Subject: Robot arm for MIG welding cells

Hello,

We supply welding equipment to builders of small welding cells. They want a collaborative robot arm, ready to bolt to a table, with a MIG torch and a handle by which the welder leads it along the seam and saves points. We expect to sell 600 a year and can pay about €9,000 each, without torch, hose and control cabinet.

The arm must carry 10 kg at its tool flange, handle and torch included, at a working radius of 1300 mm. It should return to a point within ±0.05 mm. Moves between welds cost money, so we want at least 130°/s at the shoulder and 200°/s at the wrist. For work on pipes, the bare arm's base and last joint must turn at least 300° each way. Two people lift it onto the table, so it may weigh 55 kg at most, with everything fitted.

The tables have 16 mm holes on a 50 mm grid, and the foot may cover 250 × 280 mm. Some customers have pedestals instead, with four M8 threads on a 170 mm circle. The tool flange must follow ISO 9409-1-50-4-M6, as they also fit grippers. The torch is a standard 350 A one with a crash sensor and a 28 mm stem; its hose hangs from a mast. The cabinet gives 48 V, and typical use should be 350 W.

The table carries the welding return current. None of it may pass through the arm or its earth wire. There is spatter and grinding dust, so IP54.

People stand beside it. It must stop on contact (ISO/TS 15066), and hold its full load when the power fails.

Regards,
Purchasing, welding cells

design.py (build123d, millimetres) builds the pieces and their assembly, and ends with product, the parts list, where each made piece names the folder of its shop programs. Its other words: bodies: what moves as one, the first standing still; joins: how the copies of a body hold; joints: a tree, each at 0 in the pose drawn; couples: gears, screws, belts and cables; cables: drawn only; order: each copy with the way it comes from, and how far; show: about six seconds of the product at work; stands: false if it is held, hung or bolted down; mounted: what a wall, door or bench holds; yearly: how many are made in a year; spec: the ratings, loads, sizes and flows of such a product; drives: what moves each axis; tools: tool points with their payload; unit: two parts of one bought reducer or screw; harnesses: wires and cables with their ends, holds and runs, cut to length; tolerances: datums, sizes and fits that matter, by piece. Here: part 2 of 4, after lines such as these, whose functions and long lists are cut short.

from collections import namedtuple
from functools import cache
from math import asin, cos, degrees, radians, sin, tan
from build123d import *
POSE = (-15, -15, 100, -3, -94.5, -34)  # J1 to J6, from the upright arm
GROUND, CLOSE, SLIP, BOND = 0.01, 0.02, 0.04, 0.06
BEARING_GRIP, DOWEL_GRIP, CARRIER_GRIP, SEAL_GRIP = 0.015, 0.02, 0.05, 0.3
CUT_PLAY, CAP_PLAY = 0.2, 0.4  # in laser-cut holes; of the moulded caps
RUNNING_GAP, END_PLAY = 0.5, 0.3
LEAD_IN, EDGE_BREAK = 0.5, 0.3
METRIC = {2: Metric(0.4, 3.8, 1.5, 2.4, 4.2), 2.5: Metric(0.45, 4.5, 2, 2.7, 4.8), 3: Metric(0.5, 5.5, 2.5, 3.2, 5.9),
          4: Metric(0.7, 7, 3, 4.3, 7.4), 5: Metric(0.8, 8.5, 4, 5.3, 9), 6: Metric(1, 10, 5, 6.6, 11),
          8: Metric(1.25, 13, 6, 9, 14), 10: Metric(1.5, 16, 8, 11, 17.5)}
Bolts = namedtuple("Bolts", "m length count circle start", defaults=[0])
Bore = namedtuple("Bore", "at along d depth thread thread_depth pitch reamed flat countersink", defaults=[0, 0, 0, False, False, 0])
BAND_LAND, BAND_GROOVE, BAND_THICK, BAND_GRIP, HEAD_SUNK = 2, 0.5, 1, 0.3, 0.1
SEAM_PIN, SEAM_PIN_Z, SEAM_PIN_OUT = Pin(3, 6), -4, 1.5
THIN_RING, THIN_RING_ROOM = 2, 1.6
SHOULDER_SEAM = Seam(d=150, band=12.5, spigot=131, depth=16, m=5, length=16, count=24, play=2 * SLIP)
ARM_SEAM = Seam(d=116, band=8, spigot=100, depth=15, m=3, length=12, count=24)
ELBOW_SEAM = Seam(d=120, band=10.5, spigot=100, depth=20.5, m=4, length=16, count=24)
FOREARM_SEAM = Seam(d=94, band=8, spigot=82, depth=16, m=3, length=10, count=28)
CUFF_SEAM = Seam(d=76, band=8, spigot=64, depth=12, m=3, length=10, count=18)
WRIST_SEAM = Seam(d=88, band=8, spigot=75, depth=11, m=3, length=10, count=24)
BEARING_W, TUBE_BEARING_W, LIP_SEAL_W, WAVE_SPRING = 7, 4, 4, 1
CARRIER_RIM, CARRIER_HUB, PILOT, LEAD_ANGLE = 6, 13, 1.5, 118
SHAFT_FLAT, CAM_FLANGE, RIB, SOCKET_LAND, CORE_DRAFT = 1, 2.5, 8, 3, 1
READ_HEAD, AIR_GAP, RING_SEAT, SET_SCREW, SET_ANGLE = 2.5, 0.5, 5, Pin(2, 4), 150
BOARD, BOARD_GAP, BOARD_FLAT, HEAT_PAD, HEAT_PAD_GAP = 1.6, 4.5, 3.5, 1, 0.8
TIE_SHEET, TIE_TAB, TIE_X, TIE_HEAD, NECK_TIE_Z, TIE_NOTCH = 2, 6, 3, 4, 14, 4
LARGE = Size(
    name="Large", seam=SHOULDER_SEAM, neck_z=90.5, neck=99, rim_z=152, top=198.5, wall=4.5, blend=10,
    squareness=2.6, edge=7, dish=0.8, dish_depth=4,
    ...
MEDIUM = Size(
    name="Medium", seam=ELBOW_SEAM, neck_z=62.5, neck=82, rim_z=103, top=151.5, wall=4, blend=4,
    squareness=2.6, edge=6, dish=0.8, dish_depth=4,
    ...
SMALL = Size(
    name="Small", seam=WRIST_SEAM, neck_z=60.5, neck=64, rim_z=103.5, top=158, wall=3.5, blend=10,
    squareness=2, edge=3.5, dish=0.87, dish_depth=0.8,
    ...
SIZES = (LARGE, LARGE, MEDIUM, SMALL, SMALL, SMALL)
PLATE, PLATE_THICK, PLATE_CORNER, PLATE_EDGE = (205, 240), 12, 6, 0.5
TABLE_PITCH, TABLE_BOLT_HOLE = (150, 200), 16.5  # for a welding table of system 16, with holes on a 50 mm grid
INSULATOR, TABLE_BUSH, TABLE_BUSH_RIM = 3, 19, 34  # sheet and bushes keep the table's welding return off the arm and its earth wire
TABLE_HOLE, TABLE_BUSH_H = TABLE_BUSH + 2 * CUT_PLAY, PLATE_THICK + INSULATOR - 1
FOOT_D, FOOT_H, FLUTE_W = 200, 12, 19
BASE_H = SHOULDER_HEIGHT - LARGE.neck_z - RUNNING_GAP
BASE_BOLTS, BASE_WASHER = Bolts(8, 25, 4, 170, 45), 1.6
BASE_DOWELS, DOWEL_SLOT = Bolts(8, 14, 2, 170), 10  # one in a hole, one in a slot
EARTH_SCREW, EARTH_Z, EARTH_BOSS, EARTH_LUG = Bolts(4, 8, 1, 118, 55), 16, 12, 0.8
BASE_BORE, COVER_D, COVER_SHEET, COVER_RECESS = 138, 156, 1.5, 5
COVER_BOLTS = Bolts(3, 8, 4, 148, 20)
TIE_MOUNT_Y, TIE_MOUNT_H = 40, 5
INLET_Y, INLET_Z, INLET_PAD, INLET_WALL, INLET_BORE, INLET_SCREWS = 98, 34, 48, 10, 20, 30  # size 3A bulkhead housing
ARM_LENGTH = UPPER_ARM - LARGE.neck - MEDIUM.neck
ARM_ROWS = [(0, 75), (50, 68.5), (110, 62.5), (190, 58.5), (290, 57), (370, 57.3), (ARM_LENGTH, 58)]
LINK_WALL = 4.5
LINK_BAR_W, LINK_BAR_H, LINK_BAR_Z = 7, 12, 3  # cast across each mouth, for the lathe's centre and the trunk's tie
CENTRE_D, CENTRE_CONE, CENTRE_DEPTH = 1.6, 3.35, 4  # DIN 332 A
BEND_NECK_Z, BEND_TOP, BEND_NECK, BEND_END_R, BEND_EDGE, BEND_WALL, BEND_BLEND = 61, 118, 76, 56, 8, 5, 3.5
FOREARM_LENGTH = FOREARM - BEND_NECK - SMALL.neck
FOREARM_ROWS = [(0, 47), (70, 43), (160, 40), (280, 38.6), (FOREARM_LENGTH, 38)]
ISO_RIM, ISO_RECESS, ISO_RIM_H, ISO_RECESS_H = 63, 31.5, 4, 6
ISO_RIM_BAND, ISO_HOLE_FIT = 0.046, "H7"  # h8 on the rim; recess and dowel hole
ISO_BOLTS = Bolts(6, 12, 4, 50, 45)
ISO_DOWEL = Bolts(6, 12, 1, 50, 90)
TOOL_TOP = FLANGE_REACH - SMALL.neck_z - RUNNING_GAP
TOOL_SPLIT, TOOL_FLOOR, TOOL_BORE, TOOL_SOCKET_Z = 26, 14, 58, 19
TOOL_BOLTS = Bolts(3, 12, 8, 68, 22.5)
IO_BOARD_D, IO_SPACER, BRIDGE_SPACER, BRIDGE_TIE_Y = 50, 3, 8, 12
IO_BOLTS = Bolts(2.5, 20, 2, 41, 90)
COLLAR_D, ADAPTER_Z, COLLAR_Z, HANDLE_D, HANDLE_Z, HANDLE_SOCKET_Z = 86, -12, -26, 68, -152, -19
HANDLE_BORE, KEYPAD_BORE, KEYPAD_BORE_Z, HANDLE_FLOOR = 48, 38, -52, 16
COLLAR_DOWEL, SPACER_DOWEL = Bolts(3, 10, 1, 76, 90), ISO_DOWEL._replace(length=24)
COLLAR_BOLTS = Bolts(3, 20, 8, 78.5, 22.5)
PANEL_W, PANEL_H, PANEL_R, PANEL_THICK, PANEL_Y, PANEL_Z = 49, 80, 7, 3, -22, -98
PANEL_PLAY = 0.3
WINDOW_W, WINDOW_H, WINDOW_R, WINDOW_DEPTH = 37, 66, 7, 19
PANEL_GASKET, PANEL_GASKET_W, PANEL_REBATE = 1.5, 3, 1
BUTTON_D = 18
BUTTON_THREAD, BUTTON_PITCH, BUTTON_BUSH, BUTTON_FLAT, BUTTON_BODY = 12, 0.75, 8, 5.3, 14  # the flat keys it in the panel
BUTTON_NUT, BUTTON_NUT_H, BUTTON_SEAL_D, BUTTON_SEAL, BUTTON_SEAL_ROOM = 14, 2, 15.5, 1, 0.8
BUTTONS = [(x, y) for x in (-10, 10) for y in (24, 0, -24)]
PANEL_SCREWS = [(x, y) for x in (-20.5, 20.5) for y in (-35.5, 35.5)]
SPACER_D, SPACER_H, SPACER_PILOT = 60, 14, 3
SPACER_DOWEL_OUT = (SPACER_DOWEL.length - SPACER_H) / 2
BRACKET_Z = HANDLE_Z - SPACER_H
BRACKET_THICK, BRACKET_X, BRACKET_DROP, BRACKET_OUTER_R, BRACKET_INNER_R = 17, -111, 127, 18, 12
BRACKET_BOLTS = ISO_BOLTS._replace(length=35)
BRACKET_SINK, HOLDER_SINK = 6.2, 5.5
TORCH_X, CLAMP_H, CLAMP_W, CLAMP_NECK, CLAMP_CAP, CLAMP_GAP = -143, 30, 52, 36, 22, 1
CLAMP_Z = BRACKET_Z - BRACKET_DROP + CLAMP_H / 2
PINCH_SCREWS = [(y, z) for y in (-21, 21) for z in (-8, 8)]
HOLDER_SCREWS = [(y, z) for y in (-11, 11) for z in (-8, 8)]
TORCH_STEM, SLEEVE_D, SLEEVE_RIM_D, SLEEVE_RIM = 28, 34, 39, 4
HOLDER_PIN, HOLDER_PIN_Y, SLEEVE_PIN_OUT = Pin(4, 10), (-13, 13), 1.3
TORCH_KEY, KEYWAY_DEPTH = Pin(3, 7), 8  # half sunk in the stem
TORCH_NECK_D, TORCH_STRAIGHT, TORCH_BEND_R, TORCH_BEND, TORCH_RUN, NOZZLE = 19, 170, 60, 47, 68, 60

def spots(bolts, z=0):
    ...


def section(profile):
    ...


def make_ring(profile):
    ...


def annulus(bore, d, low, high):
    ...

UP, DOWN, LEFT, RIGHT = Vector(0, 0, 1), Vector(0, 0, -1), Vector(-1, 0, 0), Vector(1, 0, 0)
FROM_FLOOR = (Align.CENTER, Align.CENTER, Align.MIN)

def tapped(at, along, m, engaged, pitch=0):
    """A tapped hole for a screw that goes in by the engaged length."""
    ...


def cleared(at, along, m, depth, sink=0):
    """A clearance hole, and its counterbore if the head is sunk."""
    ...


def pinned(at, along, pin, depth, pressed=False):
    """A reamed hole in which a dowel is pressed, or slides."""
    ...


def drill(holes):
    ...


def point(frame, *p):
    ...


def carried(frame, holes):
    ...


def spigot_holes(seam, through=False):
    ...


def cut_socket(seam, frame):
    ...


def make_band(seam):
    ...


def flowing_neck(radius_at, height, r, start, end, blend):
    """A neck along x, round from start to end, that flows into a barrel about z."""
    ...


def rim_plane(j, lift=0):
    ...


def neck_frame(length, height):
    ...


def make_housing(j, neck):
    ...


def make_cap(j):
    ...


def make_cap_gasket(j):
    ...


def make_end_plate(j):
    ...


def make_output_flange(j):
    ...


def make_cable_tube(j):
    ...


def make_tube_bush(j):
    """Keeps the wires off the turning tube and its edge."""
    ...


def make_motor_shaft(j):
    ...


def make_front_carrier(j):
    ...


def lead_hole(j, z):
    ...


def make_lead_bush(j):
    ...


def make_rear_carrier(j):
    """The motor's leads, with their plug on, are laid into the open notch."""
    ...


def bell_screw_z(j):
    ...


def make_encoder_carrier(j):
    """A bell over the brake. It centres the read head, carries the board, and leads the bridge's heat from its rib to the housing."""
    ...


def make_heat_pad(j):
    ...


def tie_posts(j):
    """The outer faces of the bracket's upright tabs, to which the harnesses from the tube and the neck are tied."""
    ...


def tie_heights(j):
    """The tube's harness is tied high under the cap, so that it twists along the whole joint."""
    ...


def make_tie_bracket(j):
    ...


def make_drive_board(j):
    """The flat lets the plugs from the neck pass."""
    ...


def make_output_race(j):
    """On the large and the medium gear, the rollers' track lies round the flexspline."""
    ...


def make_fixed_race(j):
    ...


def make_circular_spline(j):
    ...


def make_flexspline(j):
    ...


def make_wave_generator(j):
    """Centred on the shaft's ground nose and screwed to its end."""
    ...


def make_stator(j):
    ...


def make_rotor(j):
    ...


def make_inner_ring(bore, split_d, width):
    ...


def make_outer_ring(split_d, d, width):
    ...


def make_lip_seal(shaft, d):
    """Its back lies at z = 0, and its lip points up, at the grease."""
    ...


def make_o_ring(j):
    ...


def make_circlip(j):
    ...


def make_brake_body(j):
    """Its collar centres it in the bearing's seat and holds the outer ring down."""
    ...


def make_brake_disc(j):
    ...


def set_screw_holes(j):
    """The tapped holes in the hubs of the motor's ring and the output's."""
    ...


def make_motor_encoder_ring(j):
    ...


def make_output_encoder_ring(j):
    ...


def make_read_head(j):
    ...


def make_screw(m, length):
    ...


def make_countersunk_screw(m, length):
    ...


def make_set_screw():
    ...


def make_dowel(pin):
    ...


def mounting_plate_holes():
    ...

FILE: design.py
def make_mounting_plate():
    with BuildPart() as plate:
        with BuildSketch():
            RectangleRounded(*PLATE, PLATE_CORNER)
            with GridLocations(*TABLE_PITCH, 2, 2):
                Circle(TABLE_HOLE / 2, mode=Mode.SUBTRACT)
        extrude(amount=PLATE_THICK)
        chamfer(plate.faces().sort_by(Axis.Z)[-1].outer_wire().edges(), PLATE_EDGE)
        drill(mounting_plate_holes())
    return plate.part


def make_insulating_sheet():
    with BuildPart() as sheet:
        with BuildSketch():
            RectangleRounded(*PLATE, PLATE_CORNER)
            with GridLocations(*TABLE_PITCH, 2, 2):
                Circle(TABLE_HOLE / 2, mode=Mode.SUBTRACT)
        extrude(amount=INSULATOR)
    return sheet.part


def make_insulating_bush():
    bore, r, rim = TABLE_BOLT_HOLE / 2, TABLE_BUSH / 2, TABLE_BUSH_RIM / 2
    return make_ring([(bore, -TABLE_BUSH_H), (r, -TABLE_BUSH_H, LEAD_IN), (r, 0), (rim, 0), (rim, INSULATOR, LEAD_IN), (bore, INSULATOR, LEAD_IN)])


def base_room(stock):
    """The cored inside, with a pocket behind the inlet and a boss for the earth screw"""
    land_r, land_z = SHOULDER_SEAM.spigot / 2 - SOCKET_LAND, BASE_H - SHOULDER_SEAM.depth - SOCKET_LAND
    with BuildPart() as room:
        revolve(section([(0, -stock), (BASE_BORE / 2, -stock), (BASE_BORE / 2 - 2, land_z - 8), (land_r, land_z), (land_r - 0.7, BASE_H + stock), (0, BASE_H + stock)]), Axis.Z)
        with BuildSketch(Plane.XZ), Locations((0, INLET_Z - 5)):
            RectangleRounded(INLET_PAD - 12, INLET_PAD - 12, 5)
        extrude(amount=INLET_WALL - INLET_Y)
        with BuildSketch(Plane.XY.offset(EARTH_Z - 1.5)):
            SlotCenterPoint(spots(EARTH_SCREW)[0] * 1.1, spots(EARTH_SCREW)[0], EARTH_BOSS)
        extrude(amount=EARTH_BOSS + 3, mode=Mode.SUBTRACT)
    return room.part


@cache
def base_casting(stock=0):
    r, band_z = SHOULDER_SEAM.d / 2, BASE_H - SHOULDER_SEAM.groove_end
    with BuildPart() as base:
        with BuildSketch(Plane.XZ):
            with BuildLine():
                Polyline((r + stock / 8, band_z), (r, BASE_H + stock), (0, BASE_H + stock), (0, -stock), (FOOT_D / 2 + stock / 20, -stock),
                         (FOOT_D / 2 - 0.5, FOOT_H - 2), (FOOT_D / 2 - 3, FOOT_H + 1))
                ThreePointArc((FOOT_D / 2 - 3, FOOT_H + 1), (r + 7, 42), (r + stock / 8, band_z))
            make_face()
        revolve(axis=Axis.Z)
        with BuildSketch(Plane.XY.offset(-stock)), Locations((0, INLET_Y - 15)):
            RectangleRounded(INLET_PAD + 4 + stock / 14, 36 + stock / 14, 4)
        with BuildSketch(Plane.XY.offset(INLET_Z + 19)), Locations((0, INLET_Y - 15)):
            RectangleRounded(INLET_PAD, 32, 4)
        loft()
        add(base_room(stock), mode=Mode.SUBTRACT)
    return base.part


def base_foot_holes():
    return ([h for p in spots(BASE_BOLTS) for h in cleared(p, UP, BASE_BOLTS.m, FOOT_H + 1)]
            + [Bore(p, UP, BASE_DOWELS.m + 0.02, BASE_DOWELS.length / 2 + 1, reamed=True) for p in spots(BASE_DOWELS)[:1]]
            + [h for p in spots(EARTH_SCREW, EARTH_Z) for h in (Bore(p + DOWN * 2, UP, EARTH_BOSS + 2, 2, flat=True), tapped(p, UP, EARTH_SCREW.m, EARTH_SCREW.length))]
            + [tapped(p, UP, 3, COVER_BOLTS.length - COVER_SHEET) for p in spots(COVER_BOLTS, COVER_RECESS)])


def dowel_slot():
    with BuildSketch() as slot, Locations(spots(BASE_DOWELS)[1]):
        SlotOverall(DOWEL_SLOT, BASE_DOWELS.m + SLIP)
    return slot.sketch


INLET = Pos(0, INLET_Y, INLET_Z) * Rot(-90, 0, 0)
INLET_BOLTS = Bolts(3, 10, 2, INLET_SCREWS)
INLET_FLANGE = 4


def base_inlet_holes():
    return carried(INLET, [Bore(Vector(), DOWN, INLET_BORE, INLET_WALL + 1)] + [tapped(p, DOWN, 3, INLET_BOLTS.length - INLET_FLANGE) for p in spots(INLET_BOLTS)])


def make_base():
    with BuildPart() as base:
        add(base_casting())
        with BuildSketch(Plane.XY.offset(FOOT_H)):
            for p in spots(BASE_BOLTS):
                SlotCenterPoint(p * 1.3, p, FLUTE_W)
        extrude(amount=BASE_H, mode=Mode.SUBTRACT)
        with Locations(INLET):
            Box(2 * INLET_PAD, 2 * BASE_H, 10, align=FROM_FLOOR, mode=Mode.SUBTRACT)
        Cylinder(COVER_D / 2 + 0.3, COVER_RECESS, align=FROM_FLOOR, mode=Mode.SUBTRACT)
        extrude(dowel_slot(), BASE_DOWELS.length / 2 + 1, mode=Mode.SUBTRACT)
        cut_socket(SHOULDER_SEAM, Pos(0, 0, BASE_H))
        drill(base_foot_holes() + base_inlet_holes())
    return base.part


def make_base_cover():
    with BuildPart() as cover:
        with BuildSketch():
            Circle(COVER_D / 2)
            with Locations(*spots(COVER_BOLTS)):
                Circle(1.7, mode=Mode.SUBTRACT)
        extrude(amount=COVER_SHEET)
    return cover.part


def make_tie_mount():
    with BuildPart() as mount:
        with BuildSketch():
            RectangleRounded(19, 19, 2)
        extrude(amount=1.5)
        Box(6, 9, TIE_MOUNT_H, align=FROM_FLOOR)
        with Locations((0, 0, 1.5)):
            Box(6, 5, 2, align=FROM_FLOOR, mode=Mode.SUBTRACT)
    return mount.part


def make_base_socket():
    with BuildPart() as socket:
        with BuildSketch():
            RectangleRounded(40, 28, 4)
            with Locations(*spots(INLET_BOLTS)):
                Circle(1.7, mode=Mode.SUBTRACT)
        extrude(amount=INLET_FLANGE)
        with BuildSketch():
            RectangleRounded(23, 26, 3)
        extrude(amount=24)
        with BuildSketch(Plane.XY.offset(24)):
            RectangleRounded(19, 21, 2)
        extrude(amount=-9, mode=Mode.SUBTRACT)
        with Locations((0, -15, 19)):
            Box(20, 5, 14)
    return socket.part


# Links

def link_ends(length):
    """The frames of the sockets that take a link's two spigots."""
    return Pos(), Pos(0, 0, length) * Rot(180, 0, 0)


def link_holes(rows, seams):
    return [h for frame, seam in zip(link_ends(rows[-1][0]), seams) for h in carried(frame, spigot_holes(seam, through=True))]


def spigot_profile(seam):
    """From the shoulder to the tip, measured away from the link."""
    r = (seam.spigot - seam.play) / 2
    return [(r, 0), (r, seam.depth - 0.5 - LEAD_IN), (r - LEAD_IN, seam.depth - 0.5), (0, seam.depth - 0.5)]


def link_section(rows, low_end, high_end, curve=Spline):
    flank = [(r, z) for z, r in rows]
    with BuildSketch(Plane.XZ) as sketch:
        with BuildLine():
            curve(*flank)
            Polyline(flank[-1], *[(r, rows[-1][0] + z) for r, z in high_end], *[(r, rows[0][0] - z) for r, z in low_end[::-1]], flank[0])
        make_face()
    return sketch.sketch


def link_room(rows, seams, reach=25):
    """The cored inside of a link, which narrows under its spigots"""
    inset = 16
    (z0, r0), (z1, r1), (z2, r2), (z3, r3) = *rows[:2], *rows[-2:]
    inner = [(z0 + inset, r0 + (r1 - r0) * inset / (z1 - z0)), *rows[1:-1], (z3 - inset, r3 + (r2 - r3) * inset / (z3 - z2))]
    ends = [[(s.seat_r - s.length, inset - 10), (s.seat_r - s.length, inset + reach), (0, inset + reach)] for s in seams]
    return link_section([(z, r - LINK_WALL) for z, r in inner], *ends, Polyline)


def link_bars(rows, seams):
    with BuildPart() as bars:
        for frame, seam in zip(link_ends(rows[-1][0]), seams):
            with BuildSketch(Plane.XZ), Locations((0, point(frame, 0, 0, LINK_BAR_Z).Z)):
                RectangleRounded(LINK_BAR_W, LINK_BAR_H, 1.5)
            extrude(amount=seam.spigot / 2 - 2, both=True)
    return bars.part


def centre_hole_profile():
    face = LINK_BAR_Z - LINK_BAR_H / 2
    return [(0, face), (CENTRE_CONE / 2, face), (CENTRE_D / 2, face + (CENTRE_CONE - CENTRE_D) / 2 / tan(radians(30))), (CENTRE_D / 2, face + CENTRE_DEPTH), (0, face + CENTRE_DEPTH)]


def thin_ring_bore(seam):
    return seam.d - 2 * THIN_RING


def make_thin_ring(seam):
    with BuildPart() as ring:
        Torus((seam.d - THIN_RING) / 2, THIN_RING / 2)
    return ring.part


def make_link(rows, seams):
    with BuildPart() as link:
        revolve(link_section(rows, *map(spigot_profile, seams)), Axis.Z)
        revolve(link_room(rows, seams), Axis.Z, mode=Mode.SUBTRACT)
        add(link_bars(rows, seams))
        for frame, seam in zip(link_ends(rows[-1][0]), seams):
            revolve(frame * section(centre_hole_profile()), Axis.Z, mode=Mode.SUBTRACT)
            if seam in FOREARM_SEAMS:
                revolve(frame * section(annulus(thin_ring_bore(seam), seam.d + 1, 0, THIN_RING_ROOM)), Axis.Z, mode=Mode.SUBTRACT)
        drill(link_holes(rows, seams))
    return link.part


ARM_SEAMS, FOREARM_SEAMS = (SHOULDER_SEAM, ARM_SEAM), (FOREARM_SEAM, CUFF_SEAM)


def make_upper_arm():
    return make_link(ARM_ROWS, ARM_SEAMS)


def make_forearm():
    return make_link(FOREARM_ROWS, FOREARM_SEAMS)


def bend_radius(z):
    r = ELBOW_SEAM.d / 2
    return r - (r - BEND_END_R) * max(z - ELBOW_SEAM.groove_end, 0) / (BEND_TOP - ELBOW_SEAM.groove_end)


@cache
def bend_skin(extra=0):
    r = ELBOW_SEAM.d / 2
    with BuildPart() as skin:
        revolve(section([(0, -extra), (r, -extra), (r, ELBOW_SEAM.groove_end - 1), (BEND_END_R, BEND_TOP), (0, BEND_TOP + 2.5)]), Axis.Z)
        fillet(skin.edges().filter_by(GeomType.CIRCLE).sort_by(Axis.Z).filter_by(lambda e: e.length > 1)[-1], BEND_EDGE - 1.5)
        add(flowing_neck(bend_radius, BEND_NECK_Z, FOREARM_SEAM.d / 2, BEND_NECK - FOREARM_SEAM.groove_end - 0.5, BEND_NECK + extra, BEND_BLEND))
    return skin.part


@cache
def bend_room(extra=0):
    land_r, land_z, roof = ELBOW_SEAM.spigot / 2 - SOCKET_LAND, ELBOW_SEAM.depth + SOCKET_LAND, BEND_TOP - BEND_WALL
    frame, bore = neck_frame(BEND_NECK, BEND_NECK_Z), FOREARM_SEAM.spigot / 2 - SOCKET_LAND
    with BuildPart() as room:
        revolve(section([(0, -extra - 1), (land_r, -extra - 1), (land_r, land_z), (bend_radius(land_z + 6) - BEND_WALL, land_z + 6),
                         (BEND_END_R - BEND_WALL, roof, 3), (0, roof + 2.5)]), Axis.Z)
        revolve(frame * section([(0, -BEND_NECK), (bore + 5, -BEND_NECK), (bore + 4, -FOREARM_SEAM.depth - 12), (bore, -FOREARM_SEAM.depth - SOCKET_LAND),
                                 (bore, extra + 1), (0, extra + 1)]), Axis(frame.position, (1, 0, 0)))
    return room.part


BEND_SOCKETS = ((ELBOW_SEAM, Rot(180, 0, 0)), (FOREARM_SEAM, neck_frame(BEND_NECK, BEND_NECK_Z)))


def make_elbow_bend():
    with BuildPart() as bend:
        add(bend_skin())
        add(bend_room(), mode=Mode.SUBTRACT)
        for seam, frame in BEND_SOCKETS:
            cut_socket(seam, frame)
    return bend.part


# Tool flange and teaching handle

TOOL_SHELF = TOOL_TOP - WRIST_SEAM.depth
TOOL_SINK, ADAPTER_SINK = 4, 7
TOOL_RIM = ISO_RIM - ISO_RIM_BAND / 2
BRIDGE_Z = TOOL_FLOOR + IO_SPACER + BOARD + BRIDGE_SPACER


def tool_sleeve_profile():
    seam, bore, pilot = WRIST_SEAM, TOOL_BORE / 2 - 2, (TOOL_BORE - SLIP) / 2
    return [(bore, TOOL_SPLIT - 2), (pilot, TOOL_SPLIT - 2, LEAD_IN), (pilot, TOOL_SPLIT), (seam.d / 2, TOOL_SPLIT, 0.3), (seam.d / 2, TOOL_TOP, EDGE_BREAK),
            (seam.spigot / 2, TOOL_TOP, LEAD_IN), (seam.spigot / 2, TOOL_SHELF), (bore, TOOL_SHELF, LEAD_IN)]


def tool_sleeve_holes():
    return [h for p in spots(TOOL_BOLTS, TOOL_SHELF) for h in cleared(p, DOWN, 3, TOOL_SHELF - TOOL_SPLIT + 0.5, TOOL_SINK)]


def make_tool_sleeve():
    with BuildPart() as sleeve:
        revolve(section(tool_sleeve_profile()), Axis.Z)
        cut_socket(WRIST_SEAM, Pos(0, 0, TOOL_TOP))
        drill(tool_sleeve_holes())
    return sleeve.part


def tool_flange_profile():
    r = WRIST_SEAM.d / 2
    return [(0, ISO_RECESS_H), (ISO_RECESS / 2, ISO_RECESS_H), (ISO_RECESS / 2, 0, LEAD_IN), (TOOL_RIM / 2, 0, LEAD_IN), (TOOL_RIM / 2, ISO_RIM_H),
            (r, ISO_RIM_H, 1), (r, TOOL_SPLIT, 0.3), (TOOL_BORE / 2, TOOL_SPLIT, LEAD_IN), (TOOL_BORE / 2, TOOL_FLOOR), (0, TOOL_FLOOR)]


def side_socket(d, z):
    """The spot face of an M8 socket on the torch's side."""
    return Pos(1 - d / 2, 0, z) * Rot(0, -90, 0)


def side_socket_holes(d, z, bore):
    return carried(side_socket(d, z), [Bore(UP, DOWN, 11, 1, flat=True), Bore(Vector(), DOWN, 7.5, (d - bore) / 2 + 0.5, 8, 8, 0.5)])


def tool_face_holes():
    return [tapped(p, UP, 6, 7) for p in spots(ISO_BOLTS)] + [Bore(p, UP, ISO_DOWEL.m, ISO_DOWEL.length / 2 + 1, reamed=True) for p in spots(ISO_DOWEL)]


def tool_inside_holes():
    return [tapped(p, DOWN, 3, 6) for p in spots(TOOL_BOLTS, TOOL_SPLIT)] + [tapped(p, DOWN, IO_BOLTS.m, 5.4) for p in spots(IO_BOLTS, TOOL_FLOOR)]


def make_tool_flange():
    with BuildPart() as flange:
        revolve(section(tool_flange_profile()), Axis.Z)
        drill(tool_face_holes() + tool_inside_holes() + side_socket_holes(WRIST_SEAM.d, TOOL_SOCKET_Z, TOOL_BORE))
    return flange.part


def make_tool_board():
    with BuildPart() as board:
        with BuildSketch():
            Circle(IO_BOARD_D / 2)
            with Locations(*spots(IO_BOLTS)):
                Circle(1.35, mode=Mode.SUBTRACT)
        extrude(amount=BOARD)
    return board.part


def make_tie_bridge():
    """The last trunk is tied to it, so that J6's twist ends ahead of the tool board's plugs"""
    with BuildPart() as bridge:
        with BuildSketch():
            SlotCenterPoint((0, 0), spots(IO_BOLTS)[0], TIE_TAB)
            with Locations(*spots(IO_BOLTS)):
                Circle(METRIC[IO_BOLTS.m].clear / 2, mode=Mode.SUBTRACT)
        extrude(amount=TIE_SHEET)
    return bridge.part


def make_m8_socket():
    """IEC 61076-2-104: coupling thread M8 x 1."""
    return make_ring([(0, -6), (4, -6), (4, 0), (5, 0), (5, 3), (4, 3), (4, 9), (0, 9)])


def make_m8_plug():
    with BuildPart() as plug:
        revolve(section([(4, 3), (5, 3, 0.3), (5, 12, 0.3), (4, 12), (4, 13), (4.5, 13), (4.5, 23), (3, 28), (0, 28), (0, 9.5), (4, 9.5)]), Axis.Z)
        with Locations((0, 0, 8.5)), PolarLocations(5, 16):
            Box(0.6, 0.8, 5, mode=Mode.SUBTRACT)  # the coupling nut's grip
    return plug.part


def handle_adapter_profile():
    pilot, register, top = (HANDLE_BORE + 18 - SLIP) / 2, (ISO_RIM + SLIP) / 2, ISO_RIM_H - 0.5
    return [(12, ADAPTER_Z - 2), (pilot, ADAPTER_Z - 2, LEAD_IN), (pilot, ADAPTER_Z), (COLLAR_D / 2, ADAPTER_Z, 0.3), (COLLAR_D / 2, top, 0.3),
            (register, top, LEAD_IN), (register, 0), (12, 0, LEAD_IN)]


def handle_adapter_holes():
    return ([h for p in spots(ISO_BOLTS, ADAPTER_Z - 2) for h in cleared(p, UP, 6, 2.5 - ADAPTER_Z, ADAPTER_SINK + 2)]
            + [Bore(p, UP, ISO_DOWEL.m - DOWEL_GRIP, 2.5 - ADAPTER_Z, reamed=True) for p in spots(ISO_DOWEL, ADAPTER_Z - 2)]
            + [pinned(p, UP, COLLAR_DOWEL, COLLAR_DOWEL.length / 2, pressed=True) for p in spots(COLLAR_DOWEL, ADAPTER_Z)]
            + [tapped(p, UP, 3, 6) for p in spots(COLLAR_BOLTS, ADAPTER_Z)])


def make_handle_adapter():
    with BuildPart() as adapter:
        revolve(section(handle_adapter_profile()), Axis.Z)
        drill(handle_adapter_holes())
    return adapter.part


def handle_profile():
    r, bore, pilot, floor, recess = HANDLE_D / 2, HANDLE_BORE / 2, HANDLE_BORE / 2 + 9, HANDLE_Z + HANDLE_FLOOR, HANDLE_Z + SPACER_PILOT + 0.5
    return [(0, recess), (ISO_RECESS / 2, recess), (ISO_RECESS / 2, HANDLE_Z, LEAD_IN), (r, HANDLE_Z, 1), (r, COLLAR_Z - 12), (r + 2, COLLAR_Z - 7), (r + 2, COLLAR_Z),
            (COLLAR_D / 2, COLLAR_Z, 0.5), (COLLAR_D / 2, ADAPTER_Z, 0.3), (pilot, ADAPTER_Z, LEAD_IN), (pilot, ADAPTER_Z - 2.3), (bore, ADAPTER_Z - 2.3),
            (bore, KEYPAD_BORE_Z), (KEYPAD_BORE / 2, KEYPAD_BORE_Z), (KEYPAD_BORE / 2, floor), (0, floor)]


PANEL = Pos(0, PANEL_Y, PANEL_Z) * Rot(90, 0, 0)


def handle_end_holes():
    return [tapped(p, UP, 6, 10.5) for p in spots(BRACKET_BOLTS, HANDLE_Z)] + [pinned(p, UP, SPACER_DOWEL, SPACER_DOWEL_OUT + 1) for p in spots(SPACER_DOWEL, HANDLE_Z)]


def handle_collar_holes():
    return ([h for p in spots(COLLAR_BOLTS, COLLAR_Z) for h in cleared(p, UP, 3, ADAPTER_Z - COLLAR_Z + 0.5)]
            + [pinned(p, DOWN, COLLAR_DOWEL, COLLAR_DOWEL.length / 2 + 1) for p in spots(COLLAR_DOWEL, ADAPTER_Z)])


def handle_panel_holes():
    return carried(PANEL, [tapped(p, DOWN, 2, 5) for p in PANEL_SCREWS])


def panel_seat():
    with BuildSketch(Plane(PANEL)) as seat:
        RectangleRounded(PANEL_W + 2 * PANEL_PLAY, PANEL_H + 2 * PANEL_PLAY, PANEL_R + PANEL_PLAY)
    return seat.sketch


def window(margin=0):
    with BuildSketch() as opening:
        RectangleRounded(WINDOW_W + 2 * margin, WINDOW_H + 2 * margin, WINDOW_R + margin)
    return opening.sketch


def make_panel_gasket():
    with BuildPart() as gasket:
        extrude(window(PANEL_GASKET_W - 0.2), PANEL_GASKET)
        extrude(window(), PANEL_GASKET, mode=Mode.SUBTRACT)
    return gasket.part


def make_handle():
    with BuildPart() as handle:
        revolve(section(handle_profile()), Axis.Z)
        extrude(panel_seat(), HANDLE_D / 2, mode=Mode.SUBTRACT)
        extrude(Pos(0, -PANEL_THICK, 0) * panel_seat(), HANDLE_D / 2 + PANEL_Y, taper=-45, mode=Mode.SUBTRACT)
        extrude(PANEL * window(PANEL_GASKET_W), -PANEL_REBATE, mode=Mode.SUBTRACT)
        extrude(PANEL * window(), -WINDOW_DEPTH, mode=Mode.SUBTRACT)
        drill(handle_end_holes() + handle_collar_holes() + handle_panel_holes() + side_socket_holes(COLLAR_D, HANDLE_SOCKET_Z, HANDLE_BORE))
    return handle.part


def button_panel_holes():
    return [h for p in PANEL_SCREWS for h in cleared((*p, PANEL_THICK), DOWN, 2, PANEL_THICK + 0.5)]


def button_key(play=0):
    """The section of a button's threaded bush."""
    with BuildSketch() as key:
        Circle((BUTTON_THREAD + play) / 2)
        split(bisect_by=Plane.YZ.offset(BUTTON_FLAT + play / 2), keep=Keep.BOTTOM)
    return key.sketch


def make_button_panel():
    with BuildPart() as panel:
        with BuildSketch():
            RectangleRounded(PANEL_W, PANEL_H, PANEL_R)
            with Locations(*BUTTONS):
                add(button_key(CUT_PLAY), mode=Mode.SUBTRACT)
        extrude(amount=PANEL_THICK)
        drill(button_panel_holes())
    return panel.part


def make_button():
    """Its nut draws the bezel's rim onto the panel; the sealing washer lies in a recess under the bezel."""
    r, body, recess = BUTTON_D / 2, BUTTON_THREAD / 2 - 1, BUTTON_D / 2 - 0.6
    with BuildPart() as button:
        revolve(section([(0, -BUTTON_BODY), (body, -BUTTON_BODY), (body, BUTTON_SEAL_ROOM), (recess, BUTTON_SEAL_ROOM), (recess, 0),
                         (r, 0), (r, 3, 1), (r - 2.2, 3), (r - 2.2, 6, 1), (0, 6.6)]), Axis.Z)
        extrude(Pos(0, 0, -BUTTON_BUSH) * button_key(), BUTTON_BUSH + BUTTON_SEAL_ROOM)
    return button.part


def make_button_nut():
    with BuildPart() as nut:
        with BuildSketch():
            RegularPolygon(BUTTON_NUT / 2, 6, major_radius=False, rotation=30)
            Circle(BUTTON_THREAD / 2, mode=Mode.SUBTRACT)
        extrude(amount=BUTTON_NUT_H)
    return nut.part


def make_button_board():
    with BuildPart() as board:
        with BuildSketch():
            RectangleRounded(WINDOW_W - 2, WINDOW_H - 2, WINDOW_R)
        extrude(amount=BOARD)
    return board.part


# Torch mount

def spacer_profile():
    pilot, r = (ISO_RECESS - SLIP) / 2, SPACER_D / 2
    return [(10, -SPACER_PILOT), (pilot, -SPACER_PILOT, LEAD_IN), (pilot, 0), (r, 0, LEAD_IN), (r, SPACER_H, LEAD_IN), (pilot, SPACER_H),
            (pilot, SPACER_H + SPACER_PILOT, LEAD_IN), (10, SPACER_H + SPACER_PILOT)]


def spacer_holes():
    return ([h for p in spots(BRACKET_BOLTS, SPACER_H) for h in cleared(p, DOWN, 6, SPACER_H + 0.5)]
            + [pinned(p, DOWN, SPACER_DOWEL, SPACER_H + 0.5, pressed=True) for p in spots(SPACER_DOWEL, SPACER_H)])


def make_spacer():
    with BuildPart() as spacer:
        revolve(section(spacer_profile()), Axis.Z)
        drill(spacer_holes())
    return spacer.part


PINCH_SEAT = 12


def bracket_flange_holes():
    return [h for p in spots(BRACKET_BOLTS, -BRACKET_THICK) for h in cleared(p, UP, 6, BRACKET_THICK + 0.5, BRACKET_SINK)]


def bracket_dowel_hole():
    return [pinned(p, DOWN, SPACER_DOWEL, SPACER_DOWEL_OUT + 1) for p in spots(SPACER_DOWEL)]


def bracket_leg_holes():
    return [h for y, z in HOLDER_SCREWS for h in cleared((BRACKET_X + BRACKET_THICK, y, CLAMP_Z - BRACKET_Z + z), LEFT, 5, BRACKET_THICK + 0.5, HOLDER_SINK)]


def bracket_pin_holes():
    return [pinned((BRACKET_X, y, CLAMP_Z - BRACKET_Z), RIGHT, HOLDER_PIN, HOLDER_PIN.length / 2 + 1) for y in HOLDER_PIN_Y]


BRACKET_W = SPACER_D + 4


def bracket_side():
    inner = BRACKET_X + BRACKET_THICK
    with BuildSketch(Plane.XZ) as side:
        Polygon((BRACKET_W / 2, 0), (BRACKET_X, 0), (BRACKET_X, -BRACKET_DROP), (inner, -BRACKET_DROP), (inner, -BRACKET_THICK), (BRACKET_W / 2, -BRACKET_THICK), align=None)
        fillet(side.vertices().sort_by_distance((BRACKET_X, 0))[0], BRACKET_OUTER_R)
        fillet(side.vertices().sort_by_distance((inner, -BRACKET_THICK))[0], BRACKET_INNER_R)
    return side.sketch


def make_torch_bracket():
    with BuildPart() as bracket:
        extrude(bracket_side(), BRACKET_W / 2, both=True)
        with BuildSketch():
            Rectangle(BRACKET_W, 2 * BRACKET_W, align=(Align.MIN, Align.CENTER))
            Circle(BRACKET_W / 2, mode=Mode.SUBTRACT)
        extrude(amount=-BRACKET_THICK, mode=Mode.SUBTRACT)
        revolve(section([(0, -BRACKET_THICK), (ISO_RECESS / 2 + LEAD_IN, -BRACKET_THICK), (ISO_RECESS / 2, LEAD_IN - BRACKET_THICK), (ISO_RECESS / 2, 0), (0, 0)]), Axis.Z, mode=Mode.SUBTRACT)
        drill(bracket_flange_holes() + bracket_dowel_hole() + bracket_leg_holes() + bracket_pin_holes())
    return bracket.part

def holder_outline():
    back, step = BRACKET_X - TORCH_X, 14
    half = [(CLAMP_GAP / 2, CLAMP_W / 2), (step, CLAMP_W / 2), (step + (CLAMP_W - CLAMP_NECK) / 2, CLAMP_NECK / 2), (back, CLAMP_NECK / 2)]
    with BuildSketch() as plan:
        Polygon(*[(x, -y) for x, y in half], *half[::-1], align=None)
        fillet(plan.vertices().group_by(Axis.X)[2], 11)
    return plan.sketch


def holder_pinch_holes():
    return [tapped((CLAMP_GAP / 2, y, z), RIGHT, 4, 7.5) for y, z in PINCH_SCREWS]


def holder_seat_hole():
    """For the pin that keeps the sleeve from turning."""
    return [pinned((SLEEVE_D / 2 - 0.2, 0, 0), RIGHT, HOLDER_PIN, HOLDER_PIN.length - SLEEVE_PIN_OUT + 0.2, pressed=True)]


def holder_back_holes():
    back = BRACKET_X - TORCH_X
    return [tapped((back, y, z), LEFT, 5, 9) for y, z in HOLDER_SCREWS] + [pinned((back, y, 0), LEFT, HOLDER_PIN, HOLDER_PIN.length / 2, pressed=True) for y in HOLDER_PIN_Y]


def make_torch_holder():
    with BuildPart() as holder:
        extrude(holder_outline(), CLAMP_H / 2, both=True)
        Cylinder(SLEEVE_D / 2, CLAMP_H, mode=Mode.SUBTRACT)
        drill(holder_pinch_holes() + holder_seat_hole() + holder_back_holes())
    return holder.part


def clamp_cap_outline():
    with BuildSketch() as plan:
        with Locations((-CLAMP_CAP, 0)):
            Rectangle(CLAMP_CAP - CLAMP_GAP / 2, CLAMP_W, align=(Align.MIN, Align.CENTER))
        chamfer(plan.vertices().group_by(Axis.X)[0], 8)
    return plan.sketch


def clamp_cap_holes():
    return [h for y, z in PINCH_SCREWS for h in cleared((-CLAMP_CAP, y, z), (1, 0, 0), 4, CLAMP_CAP, CLAMP_CAP - PINCH_SEAT)]


def make_clamp_cap():
    with BuildPart() as cap:
        extrude(clamp_cap_outline(), CLAMP_H / 2, both=True)
        Cylinder(SLEEVE_D / 2, CLAMP_H, mode=Mode.SUBTRACT)
        drill(clamp_cap_holes())
    return cap.part


SLEEVE_END = CLAMP_H / 2 + 0.1 + SLEEVE_RIM


def insulating_sleeve_profile():
    return [(TORCH_STEM / 2, -SLEEVE_END, LEAD_IN), (SLEEVE_RIM_D / 2, -SLEEVE_END, LEAD_IN), (SLEEVE_RIM_D / 2, SLEEVE_END, LEAD_IN), (TORCH_STEM / 2, SLEEVE_END, LEAD_IN)]


def sleeve_pin_hole():
    return [Bore(LEFT * SLEEVE_D / 2, RIGHT, HOLDER_PIN.m + CLOSE, SLEEVE_PIN_OUT + 0.2, flat=True)]


def make_insulating_sleeve():
    """Closed all round; the clamp squeezes it onto the stem. Its keyway and its pin's hole leave half the wall."""
    with BuildPart() as sleeve:
        revolve(section(insulating_sleeve_profile()), Axis.Z)
        revolve(section(annulus(SLEEVE_D, SLEEVE_RIM_D + 1, SLEEVE_RIM - SLEEVE_END, SLEEVE_END - SLEEVE_RIM)), Axis.Z, mode=Mode.SUBTRACT)
        with BuildSketch(Plane.XY.offset(-SLEEVE_END)):
            SlotCenterPoint((TORCH_STEM / 4, 0), (TORCH_STEM / 2, 0), TORCH_KEY.m + CLOSE)
        extrude(amount=KEYWAY_DEPTH, mode=Mode.SUBTRACT)
        drill(sleeve_pin_hole())
    return sleeve.part


# The bought torch; heights from the middle of the clamp

SENSOR_TOP, SENSOR_FOOT, BELLOWS_FOOT, BLOCK_TOP, BLOCK_FOOT = -39, -78, -102, -111, -142
STRAP_STUDS = [(-2, -20, -30), (9, -13, -119)]
SWITCH_BOX, SWITCH_BOX_W, SWITCH_BOX_H = Vector(-28, 0, SENSOR_TOP + 3), 14, 28
CLIP_BORE, CLIP_D, CLIP_W, CLIP_Z = 41, 42.4, 6, SENSOR_FOOT + 2
CONNECTOR_TOP, HOSE_SLEEVE_TOP, HOSE_D, HOSE_CUFF_D = 41, 142, 22, 27
NOZZLE_FRAME = Pos(TORCH_BEND_R, 0, -TORCH_STRAIGHT) * Rot(0, -TORCH_BEND, 0) * Pos(-TORCH_BEND_R, 0, -TORCH_RUN)


def make_torch_body():
    stem = (TORCH_STEM - CLOSE) / 2
    with BuildPart() as body:
        revolve(section([(2, SENSOR_TOP), (20, SENSOR_TOP), (20, -SLEEVE_END, 1), (stem, -SLEEVE_END), (stem, CONNECTOR_TOP - 4, 1), (2, CONNECTOR_TOP - 4)]), Axis.Z)
        with Locations((-TORCH_STEM / 2, 0, -SLEEVE_END)):
            Cylinder(TORCH_KEY.m / 2, TORCH_KEY.length, align=FROM_FLOOR)
        with Locations(Plane(STRAP_STUDS[0], z_dir=(0, 1, 0))):
            Cylinder(7, 5, align=FROM_FLOOR)
    return body.part


def make_crash_sensor():
    with BuildPart() as sensor:
        with BuildSketch(Plane.XY.offset(SENSOR_TOP)):
            RegularPolygon(21, 8, rotation=22.5)
        extrude(amount=SENSOR_FOOT + 8 - SENSOR_TOP)
        revolve(section([(0, BLOCK_TOP), (11, BLOCK_TOP), (11, SENSOR_FOOT), (18, SENSOR_FOOT), (18, SENSOR_FOOT + 8), (0, SENSOR_FOOT + 8)]), Axis.Z)
        with Locations(SWITCH_BOX):
            Box(SWITCH_BOX_W, SWITCH_BOX_W, SWITCH_BOX_H)
        with Locations(SWITCH_BOX + (-2, 0, SWITCH_BOX_H / 2 - 2)):
            Box(SWITCH_BOX_W + 4, SWITCH_BOX_W + 1, 4)  # the switch's cover
        with Locations((-20, 0, SENSOR_TOP - 6)):
            Box(6, 12, 10)
        Cylinder(2, -2 * BLOCK_TOP, mode=Mode.SUBTRACT)
    return sensor.part


def make_sensor_bellows():
    top = SENSOR_FOOT + 8
    return make_ring([(11, BELLOWS_FOOT), (18, BELLOWS_FOOT, 3), (18, BELLOWS_FOOT + 9, 3), (13, BELLOWS_FOOT + 10), (13, BELLOWS_FOOT + 11), (20.5, BELLOWS_FOOT + 13, 3),
                      (20.5, top), (18, top), (18, SENSOR_FOOT), (11, SENSOR_FOOT)])


def make_switch_screw():
    with BuildPart() as head:
        revolve(section([(0, 0), (3, 0), (3, 2, 0.6), (0, 2)]), Axis.Z)
        with Locations((0, 0, 2)):
            Box(0.8, 7, 2, mode=Mode.SUBTRACT)
    return head.part


def make_bellows_clip():
    """A worm-drive clip: slotted band, housing and the worm's head."""
    with BuildPart() as clip:
        revolve(section(annulus(CLIP_BORE, CLIP_D, CLIP_Z - CLIP_W / 2, CLIP_Z + CLIP_W / 2)), Axis.Z)
        with Locations((0, 0, CLIP_Z)), PolarLocations(CLIP_D / 2, 8, -95, 72):
            Box(3, 1, CLIP_W / 2, mode=Mode.SUBTRACT)
        with BuildSketch(Plane.XZ), Locations((-CLIP_D / 2 - 2.5, CLIP_Z)):
            Circle(CLIP_W / 2)
        extrude(amount=5, both=True)
        with BuildSketch(Plane.XZ), Locations((-CLIP_D / 2 - 2.5, CLIP_Z)):
            RegularPolygon(2.5, 6)
        extrude(amount=9)
    return clip.part


def make_neck_block():
    with BuildPart() as block:
        with BuildSketch(Plane.XY.offset(BLOCK_FOOT)):
            RectangleRounded(35, 26, 3)
            Circle(2, mode=Mode.SUBTRACT)
        extrude(amount=BLOCK_TOP - BLOCK_FOOT)
        with Locations(Vector(STRAP_STUDS[1]) + (0, 0, -9)):
            Box(24, 16, 1, mode=Mode.SUBTRACT)  # the slit of the neck's clamp
    return block.part


def make_torch_neck():
    bend_end, end = point(NOZZLE_FRAME, 0, 0, TORCH_RUN), NOZZLE_FRAME.position
    with BuildPart() as neck:
        with BuildLine():
            Line((0, 0, BLOCK_FOOT), (0, 0, -TORCH_STRAIGHT))
            TangentArc((0, 0, -TORCH_STRAIGHT), bend_end, tangent=DOWN)
            Line(bend_end, end)
        with BuildSketch(Plane.XY.offset(BLOCK_FOOT)):
            Circle(TORCH_NECK_D / 2)
            Circle(2, mode=Mode.SUBTRACT)
        sweep()
    return neck.part


def make_nozzle_collar():
    return make_ring([(TORCH_NECK_D / 2, 0), (10.8, 0, 0.5), (10.8, 10, 0.8), (TORCH_NECK_D / 2, 10)])


def make_gas_nozzle():
    return make_ring([(5, 0), (10.5, 0, 0.5), (10.5, -NOZZLE + 24), (7.5, -NOZZLE), (6.5, -NOZZLE), (8.5, -NOZZLE + 24), (8.5, -10), (5, -10)])


def make_contact_tip():
    with BuildPart() as tip:
        revolve(section([(2, 0), (5, 0), (5, -28), (4, -28), (4, -NOZZLE + 8), (2, -NOZZLE + 1), (0.6, -NOZZLE + 1), (0.6, -24), (2, -24)]), Axis.Z)
        with Locations((0, 0, -20)):
            Cylinder(1.5, 12, rotation=(90, 0, 0), mode=Mode.SUBTRACT)  # gas ports
    return tip.part


def make_current_strap():
    upper, lower = (Vector(p) for p in STRAP_STUDS)
    with BuildPart() as strap:
        with BuildLine():
            path = Spline(upper + (-5, -9, -14), (-26, -28, -80), (-20, -24, -108), lower + (-11, -9, 1), tangents=[(-0.5, 0, -0.85), (1, 0, -0.15)])
        with BuildSketch(Plane(path @ 0, z_dir=path % 0)):
            Circle(7.5)
        sweep()
        for stud, end in ((upper, path @ 0.04), (lower, path @ 0.96)):
            with BuildSketch(Plane.XZ.offset(-stud.Y)):
                SlotCenterPoint(((stud.X + end.X) / 2, (stud.Z + end.Z) / 2), (stud.X, stud.Z), 12)
            extrude(amount=3.5)
    return strap.part


def make_stud_head():
    with BuildPart() as head:
        revolve(section([(0, 0), (5.5, 0), (5.5, 4, 1.8), (0, 4)]), Axis.Z)
        with BuildSketch(Plane.XY.offset(4)):
            RegularPolygon(2, 6, major_radius=False)
        extrude(amount=-2.5, mode=Mode.SUBTRACT)
    return head.part


CONNECTOR_STUD = (9, -18, 31)


def make_hose_connector():
    with BuildPart() as connector:
        revolve(section(annulus(4, 36, SLEEVE_END, CONNECTOR_TOP)), Axis.Z)
        with Locations(Plane(CONNECTOR_STUD, z_dir=(0, 1, 0))):
            Cylinder(6.5, 10, align=FROM_FLOOR)
        Cylinder(TORCH_STEM / 2, CONNECTOR_TOP - 4, align=FROM_FLOOR, mode=Mode.SUBTRACT)
        with Locations((0, 0, SLEEVE_END + 4)):
            Box(20, 20, 1, align=(Align.MIN, Align.MAX, Align.CENTER), mode=Mode.SUBTRACT)
            Box(20, 1, CONNECTOR_TOP - SLEEVE_END - 9, align=(Align.MIN, Align.CENTER, Align.MIN), mode=Mode.SUBTRACT)
    return connector.part


def make_hose_sleeve():
    low, top = CONNECTOR_TOP, HOSE_SLEEVE_TOP
    with BuildPart() as sleeve:
        revolve(section([(2, low), (19.5, low, 1), (19.5, low + 6, 2), (16, low + 6), (16, low + 20), (14.5, low + 21), (15.5, low + 45), (14, top - 16), (16, top - 15),
                         (16, top - 10), (HOSE_CUFF_D / 2, top - 9), (HOSE_CUFF_D / 2, top, 0.5), (2, top)]), Axis.Z)
        with Locations((0, 0, low + 8)), PolarLocations(16, 4, 55):
            Box(3.4, 4, 13, align=FROM_FLOOR, mode=Mode.SUBTRACT)
    return sleeve.part


def make_hose_tie():
    r, z = HOSE_CUFF_D / 2, HOSE_SLEEVE_TOP - 3
    with BuildPart() as tie:
        revolve(section(annulus(HOSE_CUFF_D, HOSE_CUFF_D + 2.4, z - 2, z + 2)), Axis.Z)
        with BuildSketch(Plane.XY.offset(z)), Locations((r + 3.5, 0)):
            RectangleRounded(6.5, 6, 1)
        extrude(amount=3, both=True)
    return tie.part


# Frames. Each joint's lies in its housing's output face, with z toward the cap and x along the neck.

def on_neck(frame, j):
    return frame * neck_frame(j.neck, j.neck_z)


def by_neck(socket, j):
    return socket * neck_frame(j.neck, j.neck_z).inverse()


def driven(frame, angle):
    return frame * Pos(0, 0, -RUNNING_GAP) * Rot(0, 0, angle)


BASE = Pos(0, 0, INSULATOR + PLATE_THICK)
BASE_TOP = BASE * Pos(0, 0, BASE_H)
J1 = BASE_TOP * Pos(0, 0, RUNNING_GAP) * Rot(0, 0, POSE[0])
J2 = on_neck(J1, LARGE) * Pos(0, 0, RUNNING_GAP) * Rot(0, 0, 180 + POSE[1])
ARM = on_neck(J2, LARGE)
J3 = by_neck(ARM * link_ends(ARM_LENGTH)[1], MEDIUM)
BEND = driven(J3, 180 + POSE[2]) * Rot(180, 0, 0)
FORE = BEND * neck_frame(BEND_NECK, BEND_NECK_Z)
J4 = by_neck(FORE * link_ends(FOREARM_LENGTH)[1], SMALL)
J5 = by_neck(driven(J4, 180 + POSE[3]), SMALL)
J6 = by_neck(driven(J5, POSE[4]), SMALL)
TOOL = driven(J6, POSE[5]) * Pos(0, 0, -TOOL_TOP)
TORCH = TOOL * Pos(TORCH_X, 0, CLAMP_Z)
KEYS = [TOOL * PANEL * Pos(*p, PANEL_THICK) for p in BUTTONS]
M8_SOCKETS = [TOOL * side_socket(WRIST_SEAM.d, TOOL_SOCKET_Z), TOOL * side_socket(COLLAR_D, HANDLE_SOCKET_Z)]
JOINTS = (J1, J2, J3, J4, J5, J6)
OUTPUT_SOCKETS = (BASE_TOP, on_neck(J1, LARGE), BEND * Rot(180, 0, 0), on_neck(J5, SMALL), on_neck(J6, SMALL), TOOL * Pos(0, 0, TOOL_TOP))
OUTPUTS = [frame * Pos(0, 0, RUNNING_GAP) for frame in OUTPUT_SOCKETS]
SOCKETS = {SHOULDER_SEAM: (*OUTPUT_SOCKETS[:2], ARM), ARM_SEAM: (on_neck(J3, MEDIUM),), ELBOW_SEAM: OUTPUT_SOCKETS[2:3],
           FOREARM_SEAM: (FORE,), CUFF_SEAM: (on_neck(J4, SMALL),), WRIST_SEAM: OUTPUT_SOCKETS[3:]}


def each(size, piece, z=0, frames=JOINTS):
    """One copy in every joint of that size."""
    return [frame * Pos(0, 0, z) * piece for frame, j in zip(frames, SIZES) if j is size]


def circle_of(frame, bolts, z, head=UP, piece=None):
    piece = piece or make_screw(bolts.m, bolts.length)
    return [frame * Pos(p) * Rot(0 if head is UP else 180, 0, 0) * piece for p in spots(bolts, z)]


def bolted(size, bolts, z, head=UP, frames=JOINTS, piece=None):
    return [c for frame, j in zip(frames, SIZES) if j is size for c in circle_of(frame, bolts, z, head, piece)]


def seam_screws(seam):
    return [frame * Rot(0, 0, a) * Pos(seam.seat_r, 0, -seam.screw_depth) * Rot(0, 90, 0) * make_countersunk_screw(seam.m, seam.length) for frame in SOCKETS[seam] for a in seam.angles]


def bands(seam):
    return [frame * Pos(0, 0, -BAND_LAND) * make_band(seam) for frame in SOCKETS[seam]]


def tube_bushes(j):
    ends = (Pos(0, 0, j.out_z - j.web) * TURNED, Pos(0, 0, j.ring_z))
    return [frame * end * make_tube_bush(j) for frame, size in zip(OUTPUTS, SIZES) if size is j for end in ends]


def set_screws(i):
    """Their tips bear on the motor shaft and on the cable tube."""
    j = SIZES[i]
    return [JOINTS[i] * Rot(0, 0, SET_ANGLE) * Pos((d - CLOSE) / 2 + SET_SCREW.length, 0, hole.at.Z) * Rot(0, 90, 0) * make_set_screw()
            for d, hole in zip((j.ring_bore, j.tube_d), set_screw_holes(j))]


TURNED = Rot(180, 0, 0)
SEAM_PINS = {(seam, k): frame * Pos(seam.spigot / 2 + SEAM_PIN_OUT, 0, SEAM_PIN_Z) * Rot(0, -90, 0) for seam, frames in SOCKETS.items() for k, frame in enumerate(frames)}
HOLDER_PINS = [(SLEEVE_D / 2 - SLEEVE_PIN_OUT, 0), *((BRACKET_X - TORCH_X - HOLDER_PIN.length / 2, y) for y in HOLDER_PIN_Y)]
TAB_SLEEVES = [*(frame * Pos(x + side * TIE_SHEET / 2, 0, j.roof_z + z) for frame, j in zip(JOINTS, SIZES) for x, side, z in zip(tie_posts(j), (1, -1), tie_heights(j))),
               TOOL * Pos(0, BRIDGE_TIE_Y, BRIDGE_Z + TIE_SHEET / 2) * Rot(90, 0, 90)]
KINDS = (LARGE, MEDIUM, SMALL)

if __name__ == "__main__":
    assembly = Compound(children=[
        Pos(0, 0, INSULATOR) * make_mounting_plate(),  # Mounting plate-1
        Pos() * make_insulating_sheet(),  # Insulating sheet-1
        *[BASE * place * make_insulating_bush() for place in GridLocations(*TABLE_PITCH, 2, 2)],  # Insulating bush
        *circle_of(BASE, BASE_DOWELS, -BASE_DOWELS.length / 2, piece=make_dowel(BASE_DOWELS)),  # Base dowel
        BASE * make_base(),  # Base-1
        *circle_of(BASE, BASE_BOLTS, FOOT_H, piece=make_ring(annulus(8.4, 16, 0, BASE_WASHER))),  # Base washer
        *circle_of(BASE, BASE_BOLTS, FOOT_H + BASE_WASHER),  # Base bolt
        *circle_of(BASE, EARTH_SCREW, EARTH_Z - EARTH_LUG, DOWN),  # Earth screw
        BASE * Pos(0, 0, COVER_RECESS - COVER_SHEET) * make_base_cover(),  # Base cover-1
        *circle_of(BASE, COVER_BOLTS, COVER_RECESS - COVER_SHEET, DOWN),  # Base cover screw
        BASE * Pos(0, TIE_MOUNT_Y, COVER_RECESS) * make_tie_mount(),  # Tie mount-1
        BASE * INLET * make_base_socket(),  # Base socket-1
        *circle_of(BASE * INLET, INLET_BOLTS, INLET_FLANGE),  # Base socket screw
        *each(LARGE, make_housing(LARGE, SHOULDER_SEAM)),  # Large housing
        ARM * make_upper_arm(),  # Upper arm-1
        J3 * make_housing(MEDIUM, ARM_SEAM),  # Elbow housing-1
        BEND * make_elbow_bend(),  # Elbow bend-1
        FORE * make_forearm(),  # Forearm-1
        J4 * make_housing(SMALL, CUFF_SEAM),  # Forearm housing-1
        *[frame * housing for housing in [make_housing(SMALL, WRIST_SEAM)] for frame in (J5, J6)],  # Wrist housing
        *bands(SHOULDER_SEAM),  # Shoulder band
        *seam_screws(SHOULDER_SEAM),  # Shoulder seam screw
        *bands(ARM_SEAM),  # Upper arm band
        *seam_screws(ARM_SEAM),  # Upper arm seam screw
        *bands(ELBOW_SEAM),  # Elbow band
        *seam_screws(ELBOW_SEAM),  # Elbow seam screw
        *bands(FOREARM_SEAM),  # Forearm band
        *seam_screws(FOREARM_SEAM),  # Forearm seam screw
        *bands(CUFF_SEAM),  # Cuff band
        *seam_screws(CUFF_SEAM),  # Cuff seam screw
        *bands(WRIST_SEAM),  # Wrist band
        *seam_screws(WRIST_SEAM),  # Wrist seam screw
        *[place * make_dowel(SEAM_PIN) for place in SEAM_PINS.values()],  # Seam pin
        SOCKETS[FOREARM_SEAM][0] * Pos(0, 0, THIN_RING_ROOM / 2) * make_thin_ring(FOREARM_SEAM),  # Forearm ring-1
        SOCKETS[CUFF_SEAM][0] * Pos(0, 0, THIN_RING_ROOM / 2) * make_thin_ring(CUFF_SEAM),  # Cuff ring-1
        *each(LARGE, make_cap(LARGE)),  # Large cap
        *each(LARGE, rim_plane(LARGE).location * make_cap_gasket(LARGE)),  # Large cap gasket
        *each(LARGE, make_end_plate(LARGE), LARGE.top - LARGE.dish_depth),  # Large end plate
        *each(LARGE, make_output_flange(LARGE), frames=OUTPUTS),  # Large output flange
        *each(LARGE, make_cable_tube(LARGE), frames=OUTPUTS),  # Large cable tube
        *tube_bushes(LARGE),  # Large tube bush
        *each(LARGE, make_output_race(LARGE), frames=OUTPUTS),  # Large output race
        *each(LARGE, make_fixed_race(LARGE)),  # Large fixed race
        *each(LARGE, make_flexspline(LARGE), frames=OUTPUTS),  # Large flexspline
        *each(LARGE, make_circular_spline(LARGE)),  # Large circular spline
        *each(LARGE, make_wave_generator(LARGE)),  # Large wave generator
        *bolted(LARGE, LARGE.gear_bolts, LARGE.out_z + LARGE.boss_h, DOWN),  # Large gear screw
        *bolted(LARGE, LARGE.out_bolts, LARGE.out_z - LARGE.web, DOWN, OUTPUTS),  # Large output screw
        *each(LARGE, make_lip_seal(LARGE.seam.spigot, LARGE.mouth_d), 1),  # Large output seal
        *each(LARGE, make_front_carrier(LARGE)),  # Large front carrier
        *each(LARGE, make_o_ring(LARGE), LARGE.carrier_z + CARRIER_RIM / 2),  # Large O-ring
        *each(LARGE, TURNED * make_lip_seal(LARGE.journal, LARGE.seal_d), LARGE.carrier_z + LIP_SEAL_W),  # Large shaft seal
        *each(LARGE, make_motor_shaft(LARGE)),  # Large motor shaft
        *each(LARGE, make_circlip(LARGE)),  # Large circlip
        *each(LARGE, make_stator(LARGE)),  # Large stator
        *each(LARGE, make_rotor(LARGE)),  # Large rotor
        *each(LARGE, make_inner_ring(LARGE.journal, LARGE.journal + 5, BEARING_W), LARGE.front_bearing_z),  # Large front bearing inner ring
        *each(LARGE, make_outer_ring(LARGE.journal + 5, LARGE.bearing_d, BEARING_W), LARGE.front_bearing_z),  # Large front bearing outer ring
        *each(LARGE, make_inner_ring(LARGE.journal, LARGE.journal + 5, BEARING_W), LARGE.rear_bearing_z),  # Large rear bearing inner ring
        *each(LARGE, make_outer_ring(LARGE.journal + 5, LARGE.bearing_d, BEARING_W), LARGE.rear_bearing_z),  # Large rear bearing outer ring
        *each(LARGE, make_inner_ring(LARGE.tube_d, LARGE.tube_d + 3.4, TUBE_BEARING_W), LARGE.shaft_end - TUBE_BEARING_W),  # Large tube bearing inner ring
        *each(LARGE, make_outer_ring(LARGE.tube_d + 3.4, LARGE.tube_bearing_d, TUBE_BEARING_W), LARGE.shaft_end - TUBE_BEARING_W),  # Large tube bearing outer ring
        *each(LARGE, make_ring(annulus(LARGE.bearing_d - 5.5, LARGE.bearing_d - 0.6, 0, WAVE_SPRING)), LARGE.front_bearing_z - WAVE_SPRING),  # Large wave spring
        *each(LARGE, make_rear_carrier(LARGE)),  # Large rear carrier
        *each(LARGE, Pos(lead_hole(LARGE, LARGE.sleeve_z)) * make_lead_bush(LARGE)),  # Large lead bush
        *each(LARGE, make_brake_body(LARGE)),  # Large brake body
        *each(LARGE, make_brake_disc(LARGE)),  # Large brake disc
        *bolted(LARGE, LARGE.brake_bolts, LARGE.brake_z + LARGE.brake_h),  # Large brake screw
        *each(LARGE, make_motor_encoder_ring(LARGE)),  # Large motor encoder ring
        *each(LARGE, make_output_encoder_ring(LARGE)),  # Large output encoder ring
        *each(LARGE, make_read_head(LARGE)),  # Large read head
        *each(LARGE, make_encoder_carrier(LARGE)),  # Large encoder carrier
        *bolted(LARGE, LARGE.bell_bolts, bell_screw_z(LARGE)),  # Large encoder carrier screw
        *each(LARGE, make_tie_bracket(LARGE), LARGE.roof_z),  # Large tie bracket
        *each(LARGE, Pos(0, LARGE.bridge_y) * make_heat_pad(LARGE), LARGE.board_z - HEAT_PAD_GAP),  # Large thermal pad
        *each(LARGE, make_drive_board(LARGE), LARGE.board_z),  # Large drive board
        *each(MEDIUM, make_cap(MEDIUM)),  # Medium cap
        *each(MEDIUM, rim_plane(MEDIUM).location * make_cap_gasket(MEDIUM)),  # Medium cap gasket
        *each(MEDIUM, make_end_plate(MEDIUM), MEDIUM.top - MEDIUM.dish_depth),  # Medium end plate
        *each(MEDIUM, make_output_flange(MEDIUM), frames=OUTPUTS),  # Medium output flange
        *each(MEDIUM, make_cable_tube(MEDIUM), frames=OUTPUTS),  # Medium cable tube
        *tube_bushes(MEDIUM),  # Medium tube bush
        *each(MEDIUM, make_output_race(MEDIUM), frames=OUTPUTS),  # Medium output race
        *each(MEDIUM, make_fixed_race(MEDIUM)),  # Medium fixed race
        *each(MEDIUM, make_flexspline(MEDIUM), frames=OUTPUTS),  # Medium flexspline
        *each(MEDIUM, make_circular_spline(MEDIUM)),  # Medium circular spline
        *each(MEDIUM, make_wave_generator(MEDIUM)),  # Medium wave generator
        *bolted(MEDIUM, MEDIUM.gear_bolts, MEDIUM.out_z + MEDIUM.boss_h, DOWN),  # Medium gear screw
        *bolted(MEDIUM, MEDIUM.out_bolts, MEDIUM.out_z - MEDIUM.web, DOWN, OUTPUTS),  # Medium output screw
        *each(MEDIUM, make_lip_seal(MEDIUM.seam.spigot, MEDIUM.mouth_d), 1),  # Medium output seal
        *each(MEDIUM, make_front_carrier(MEDIUM)),  # Medium front carrier
        *each(MEDIUM, make_o_ring(MEDIUM), MEDIUM.carrier_z + CARRIER_RIM / 2),  # Medium O-ring
        *each(MEDIUM, TURNED * make_lip_seal(MEDIUM.journal, MEDIUM.seal_d), MEDIUM.carrier_z + LIP_SEAL_W),  # Medium shaft seal
        *each(MEDIUM, make_motor_shaft(MEDIUM)),  # Medium motor shaft
        *each(MEDIUM, make_circlip(MEDIUM)),  # Medium circlip
        *each(MEDIUM, make_stator(MEDIUM)),  # Medium stator
        *each(MEDIUM, make_rotor(MEDIUM)),  # Medium rotor
        *each(MEDIUM, make_inner_ring(MEDIUM.journal, MEDIUM.journal + 5, BEARING_W), MEDIUM.front_bearing_z),  # Medium front bearing inner ring
        *each(MEDIUM, make_outer_ring(MEDIUM.journal + 5, MEDIUM.bearing_d, BEARING_W), MEDIUM.front_bearing_z),  # Medium front bearing outer ring
